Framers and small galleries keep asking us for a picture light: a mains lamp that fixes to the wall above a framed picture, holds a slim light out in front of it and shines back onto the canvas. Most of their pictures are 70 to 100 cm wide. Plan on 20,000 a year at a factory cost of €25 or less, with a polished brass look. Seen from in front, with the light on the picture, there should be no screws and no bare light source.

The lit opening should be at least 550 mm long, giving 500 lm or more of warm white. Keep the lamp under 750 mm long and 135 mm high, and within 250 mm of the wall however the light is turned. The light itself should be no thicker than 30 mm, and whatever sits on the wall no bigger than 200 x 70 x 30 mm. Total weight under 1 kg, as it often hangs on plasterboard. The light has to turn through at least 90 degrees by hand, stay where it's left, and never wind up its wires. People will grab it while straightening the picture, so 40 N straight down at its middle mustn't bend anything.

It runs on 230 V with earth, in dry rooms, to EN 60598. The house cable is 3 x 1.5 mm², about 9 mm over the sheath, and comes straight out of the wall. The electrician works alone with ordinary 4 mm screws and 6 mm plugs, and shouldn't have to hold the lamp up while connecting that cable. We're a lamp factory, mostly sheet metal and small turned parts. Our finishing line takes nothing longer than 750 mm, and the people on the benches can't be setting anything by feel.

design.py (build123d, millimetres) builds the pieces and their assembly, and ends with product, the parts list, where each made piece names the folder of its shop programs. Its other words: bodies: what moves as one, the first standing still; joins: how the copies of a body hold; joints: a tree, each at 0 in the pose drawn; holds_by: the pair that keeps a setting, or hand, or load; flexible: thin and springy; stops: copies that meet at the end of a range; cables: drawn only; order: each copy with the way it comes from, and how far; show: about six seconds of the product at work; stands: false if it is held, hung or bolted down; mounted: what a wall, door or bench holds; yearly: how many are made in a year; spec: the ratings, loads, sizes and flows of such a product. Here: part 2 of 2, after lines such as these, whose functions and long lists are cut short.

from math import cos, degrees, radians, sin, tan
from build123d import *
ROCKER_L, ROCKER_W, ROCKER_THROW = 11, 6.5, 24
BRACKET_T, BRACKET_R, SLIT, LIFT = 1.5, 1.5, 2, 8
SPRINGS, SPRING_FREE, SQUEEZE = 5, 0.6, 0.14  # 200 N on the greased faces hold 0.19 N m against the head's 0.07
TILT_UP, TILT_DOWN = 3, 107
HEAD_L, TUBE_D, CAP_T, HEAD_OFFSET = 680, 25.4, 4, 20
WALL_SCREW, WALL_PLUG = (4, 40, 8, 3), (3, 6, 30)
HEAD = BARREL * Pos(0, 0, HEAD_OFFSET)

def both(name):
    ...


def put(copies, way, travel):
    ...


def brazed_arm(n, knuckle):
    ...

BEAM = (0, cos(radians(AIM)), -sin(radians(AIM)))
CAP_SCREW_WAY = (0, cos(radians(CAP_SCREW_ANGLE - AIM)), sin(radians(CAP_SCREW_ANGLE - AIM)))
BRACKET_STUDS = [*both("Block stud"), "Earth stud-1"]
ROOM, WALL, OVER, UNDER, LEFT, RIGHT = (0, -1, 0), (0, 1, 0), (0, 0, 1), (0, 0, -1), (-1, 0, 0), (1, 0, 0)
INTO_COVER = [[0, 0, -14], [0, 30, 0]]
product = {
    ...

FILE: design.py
    "order": [
        {"group": "arm 1", "steps": brazed_arm(1, "Friction knuckle-1")},
        # After plating the collar is bushed, and the sleeved leads are drawn through the arm and the open knuckle;
        # the plug is then pressed in, with the knuckle's shoulder on a ring anvil that passes spigot and leads
        {"group": "arm 2", "steps": [*brazed_arm(2, "Wire knuckle-1"), put("Collar bush-1", UNDER, 10), put("End plug-1", RIGHT, 6)]},
        {"group": "centre", "steps": [{"put": ["Centre knuckle-1"]}, put("Nipple-1", BEAM, 10), put("Stop pin-1", LEFT, 8)]},
        {"group": "light", "steps": [{"put": ["Reflector-1"]}, put("LED board-1", BEAM, 15), put("Diffuser-1", LEFT, HEAD_L)]},
        {"group": "box", "steps": [{"put": ["Gear tray-1"]}, put(both("Driver stud"), ROOM, 12), put("Cover-1", ROOM, 30),
                                   put("Earth washer-3", UNDER, 5), put("Earth screw-1", UNDER, 12),
                                   *[{"put": [f"Earth {name}-1"], "path": [[0, 0, 8], [0, 30, 0]]} for name in ("washer", "tag", "nut")]]},
        {"group": "lamp", "steps": [
            {"put": ["@centre"]}, put("@arm 1", LEFT, 15),
            *[put(f"Disc spring-{n}", LEFT, 8) for n in range(SPRINGS, 0, -1)], put("Friction screw-1", LEFT, 30),
            # The arm's leads are drawn through the centre before these meet
            put("@arm 2", RIGHT, 15),
            *[put(copy, BEAM, 30) for copy in ("Keeper screw-1", "Saddle-1", "Head tube-1", "Saddle washer-1", "Nipple nut-1")],
            # The leads hang out of the tube's left end; the light slides in toward it, socket first, and is plugged in there
            put("Strain relief-1", BEAM, 30), put("@light", RIGHT, HEAD_L),
            put("End cap-1", LEFT, 12), put("End cap-2", RIGHT, 12), put(both("Cap screw"), CAP_SCREW_WAY, 8),
            put("@box", UNDER, 15),
            *[{"put": both(name), "path": INTO_COVER} for name in ("Collar washer", "Collar nut")],
            put(["Switch-1", "Rocker-1"], OVER, 20),
            put("LED driver-1", WALL, 30), put(both("Driver nut"), WALL, 30)]},
        {"group": "bracket", "steps": [
            {"put": ["Wall bracket-1"]}, put(BRACKET_STUDS, WALL, 22),
            *[put(copies, ROOM, 22) for copies in ("Grommet-1", "Terminal block-1", both("Block nut"),
                                                   "Earth washer-2", "Earth tag-2", "Earth nut-2")]]},
        # On site the house cable is wired to the bracket alone; the plug hangs on the lamp's leads
        {"put": both("Wall plug")}, put("@bracket", ROOM, 20), put(both("Wall screw"), ROOM, 45), put("Mains plug-1", RIGHT, 8),
        {"put": ["@lamp"], "path": [[0, 0, LIFT], [0, -40, 0]]},
        put(both("Cover screw"), UNDER, 12),
    ],
    "show": [{"move": {"switch": ROCKER_THROW}, "seconds": 0.5}, {"light": True, "seconds": 1},
             {"move": {"tilt": -TILT_DOWN}, "seconds": 2}, {"move": {"tilt": TILT_UP}, "seconds": 1.5},
             {"move": {"tilt": -25}, "seconds": 1}],
    "stands": False,
    "mounted": ["Wall bracket-1", *both("Wall screw")],  # the wall holds the screws through their plugs
    "spec": {"size": [680, 200 + WALL_SCREW[1], 124],  # the depth counts the screws in the wall
             "grams": 920, "volts": 230, "watts": 13, "ip": 20,
             # A pull on the head's middle, and the force that aims it
             "loads": [{"on": "Head tube-1", "newtons": 40, "way": UNDER, "at": list(HEAD.position)},
                       {"joint": "tilt", "newtons": 10}]},
}
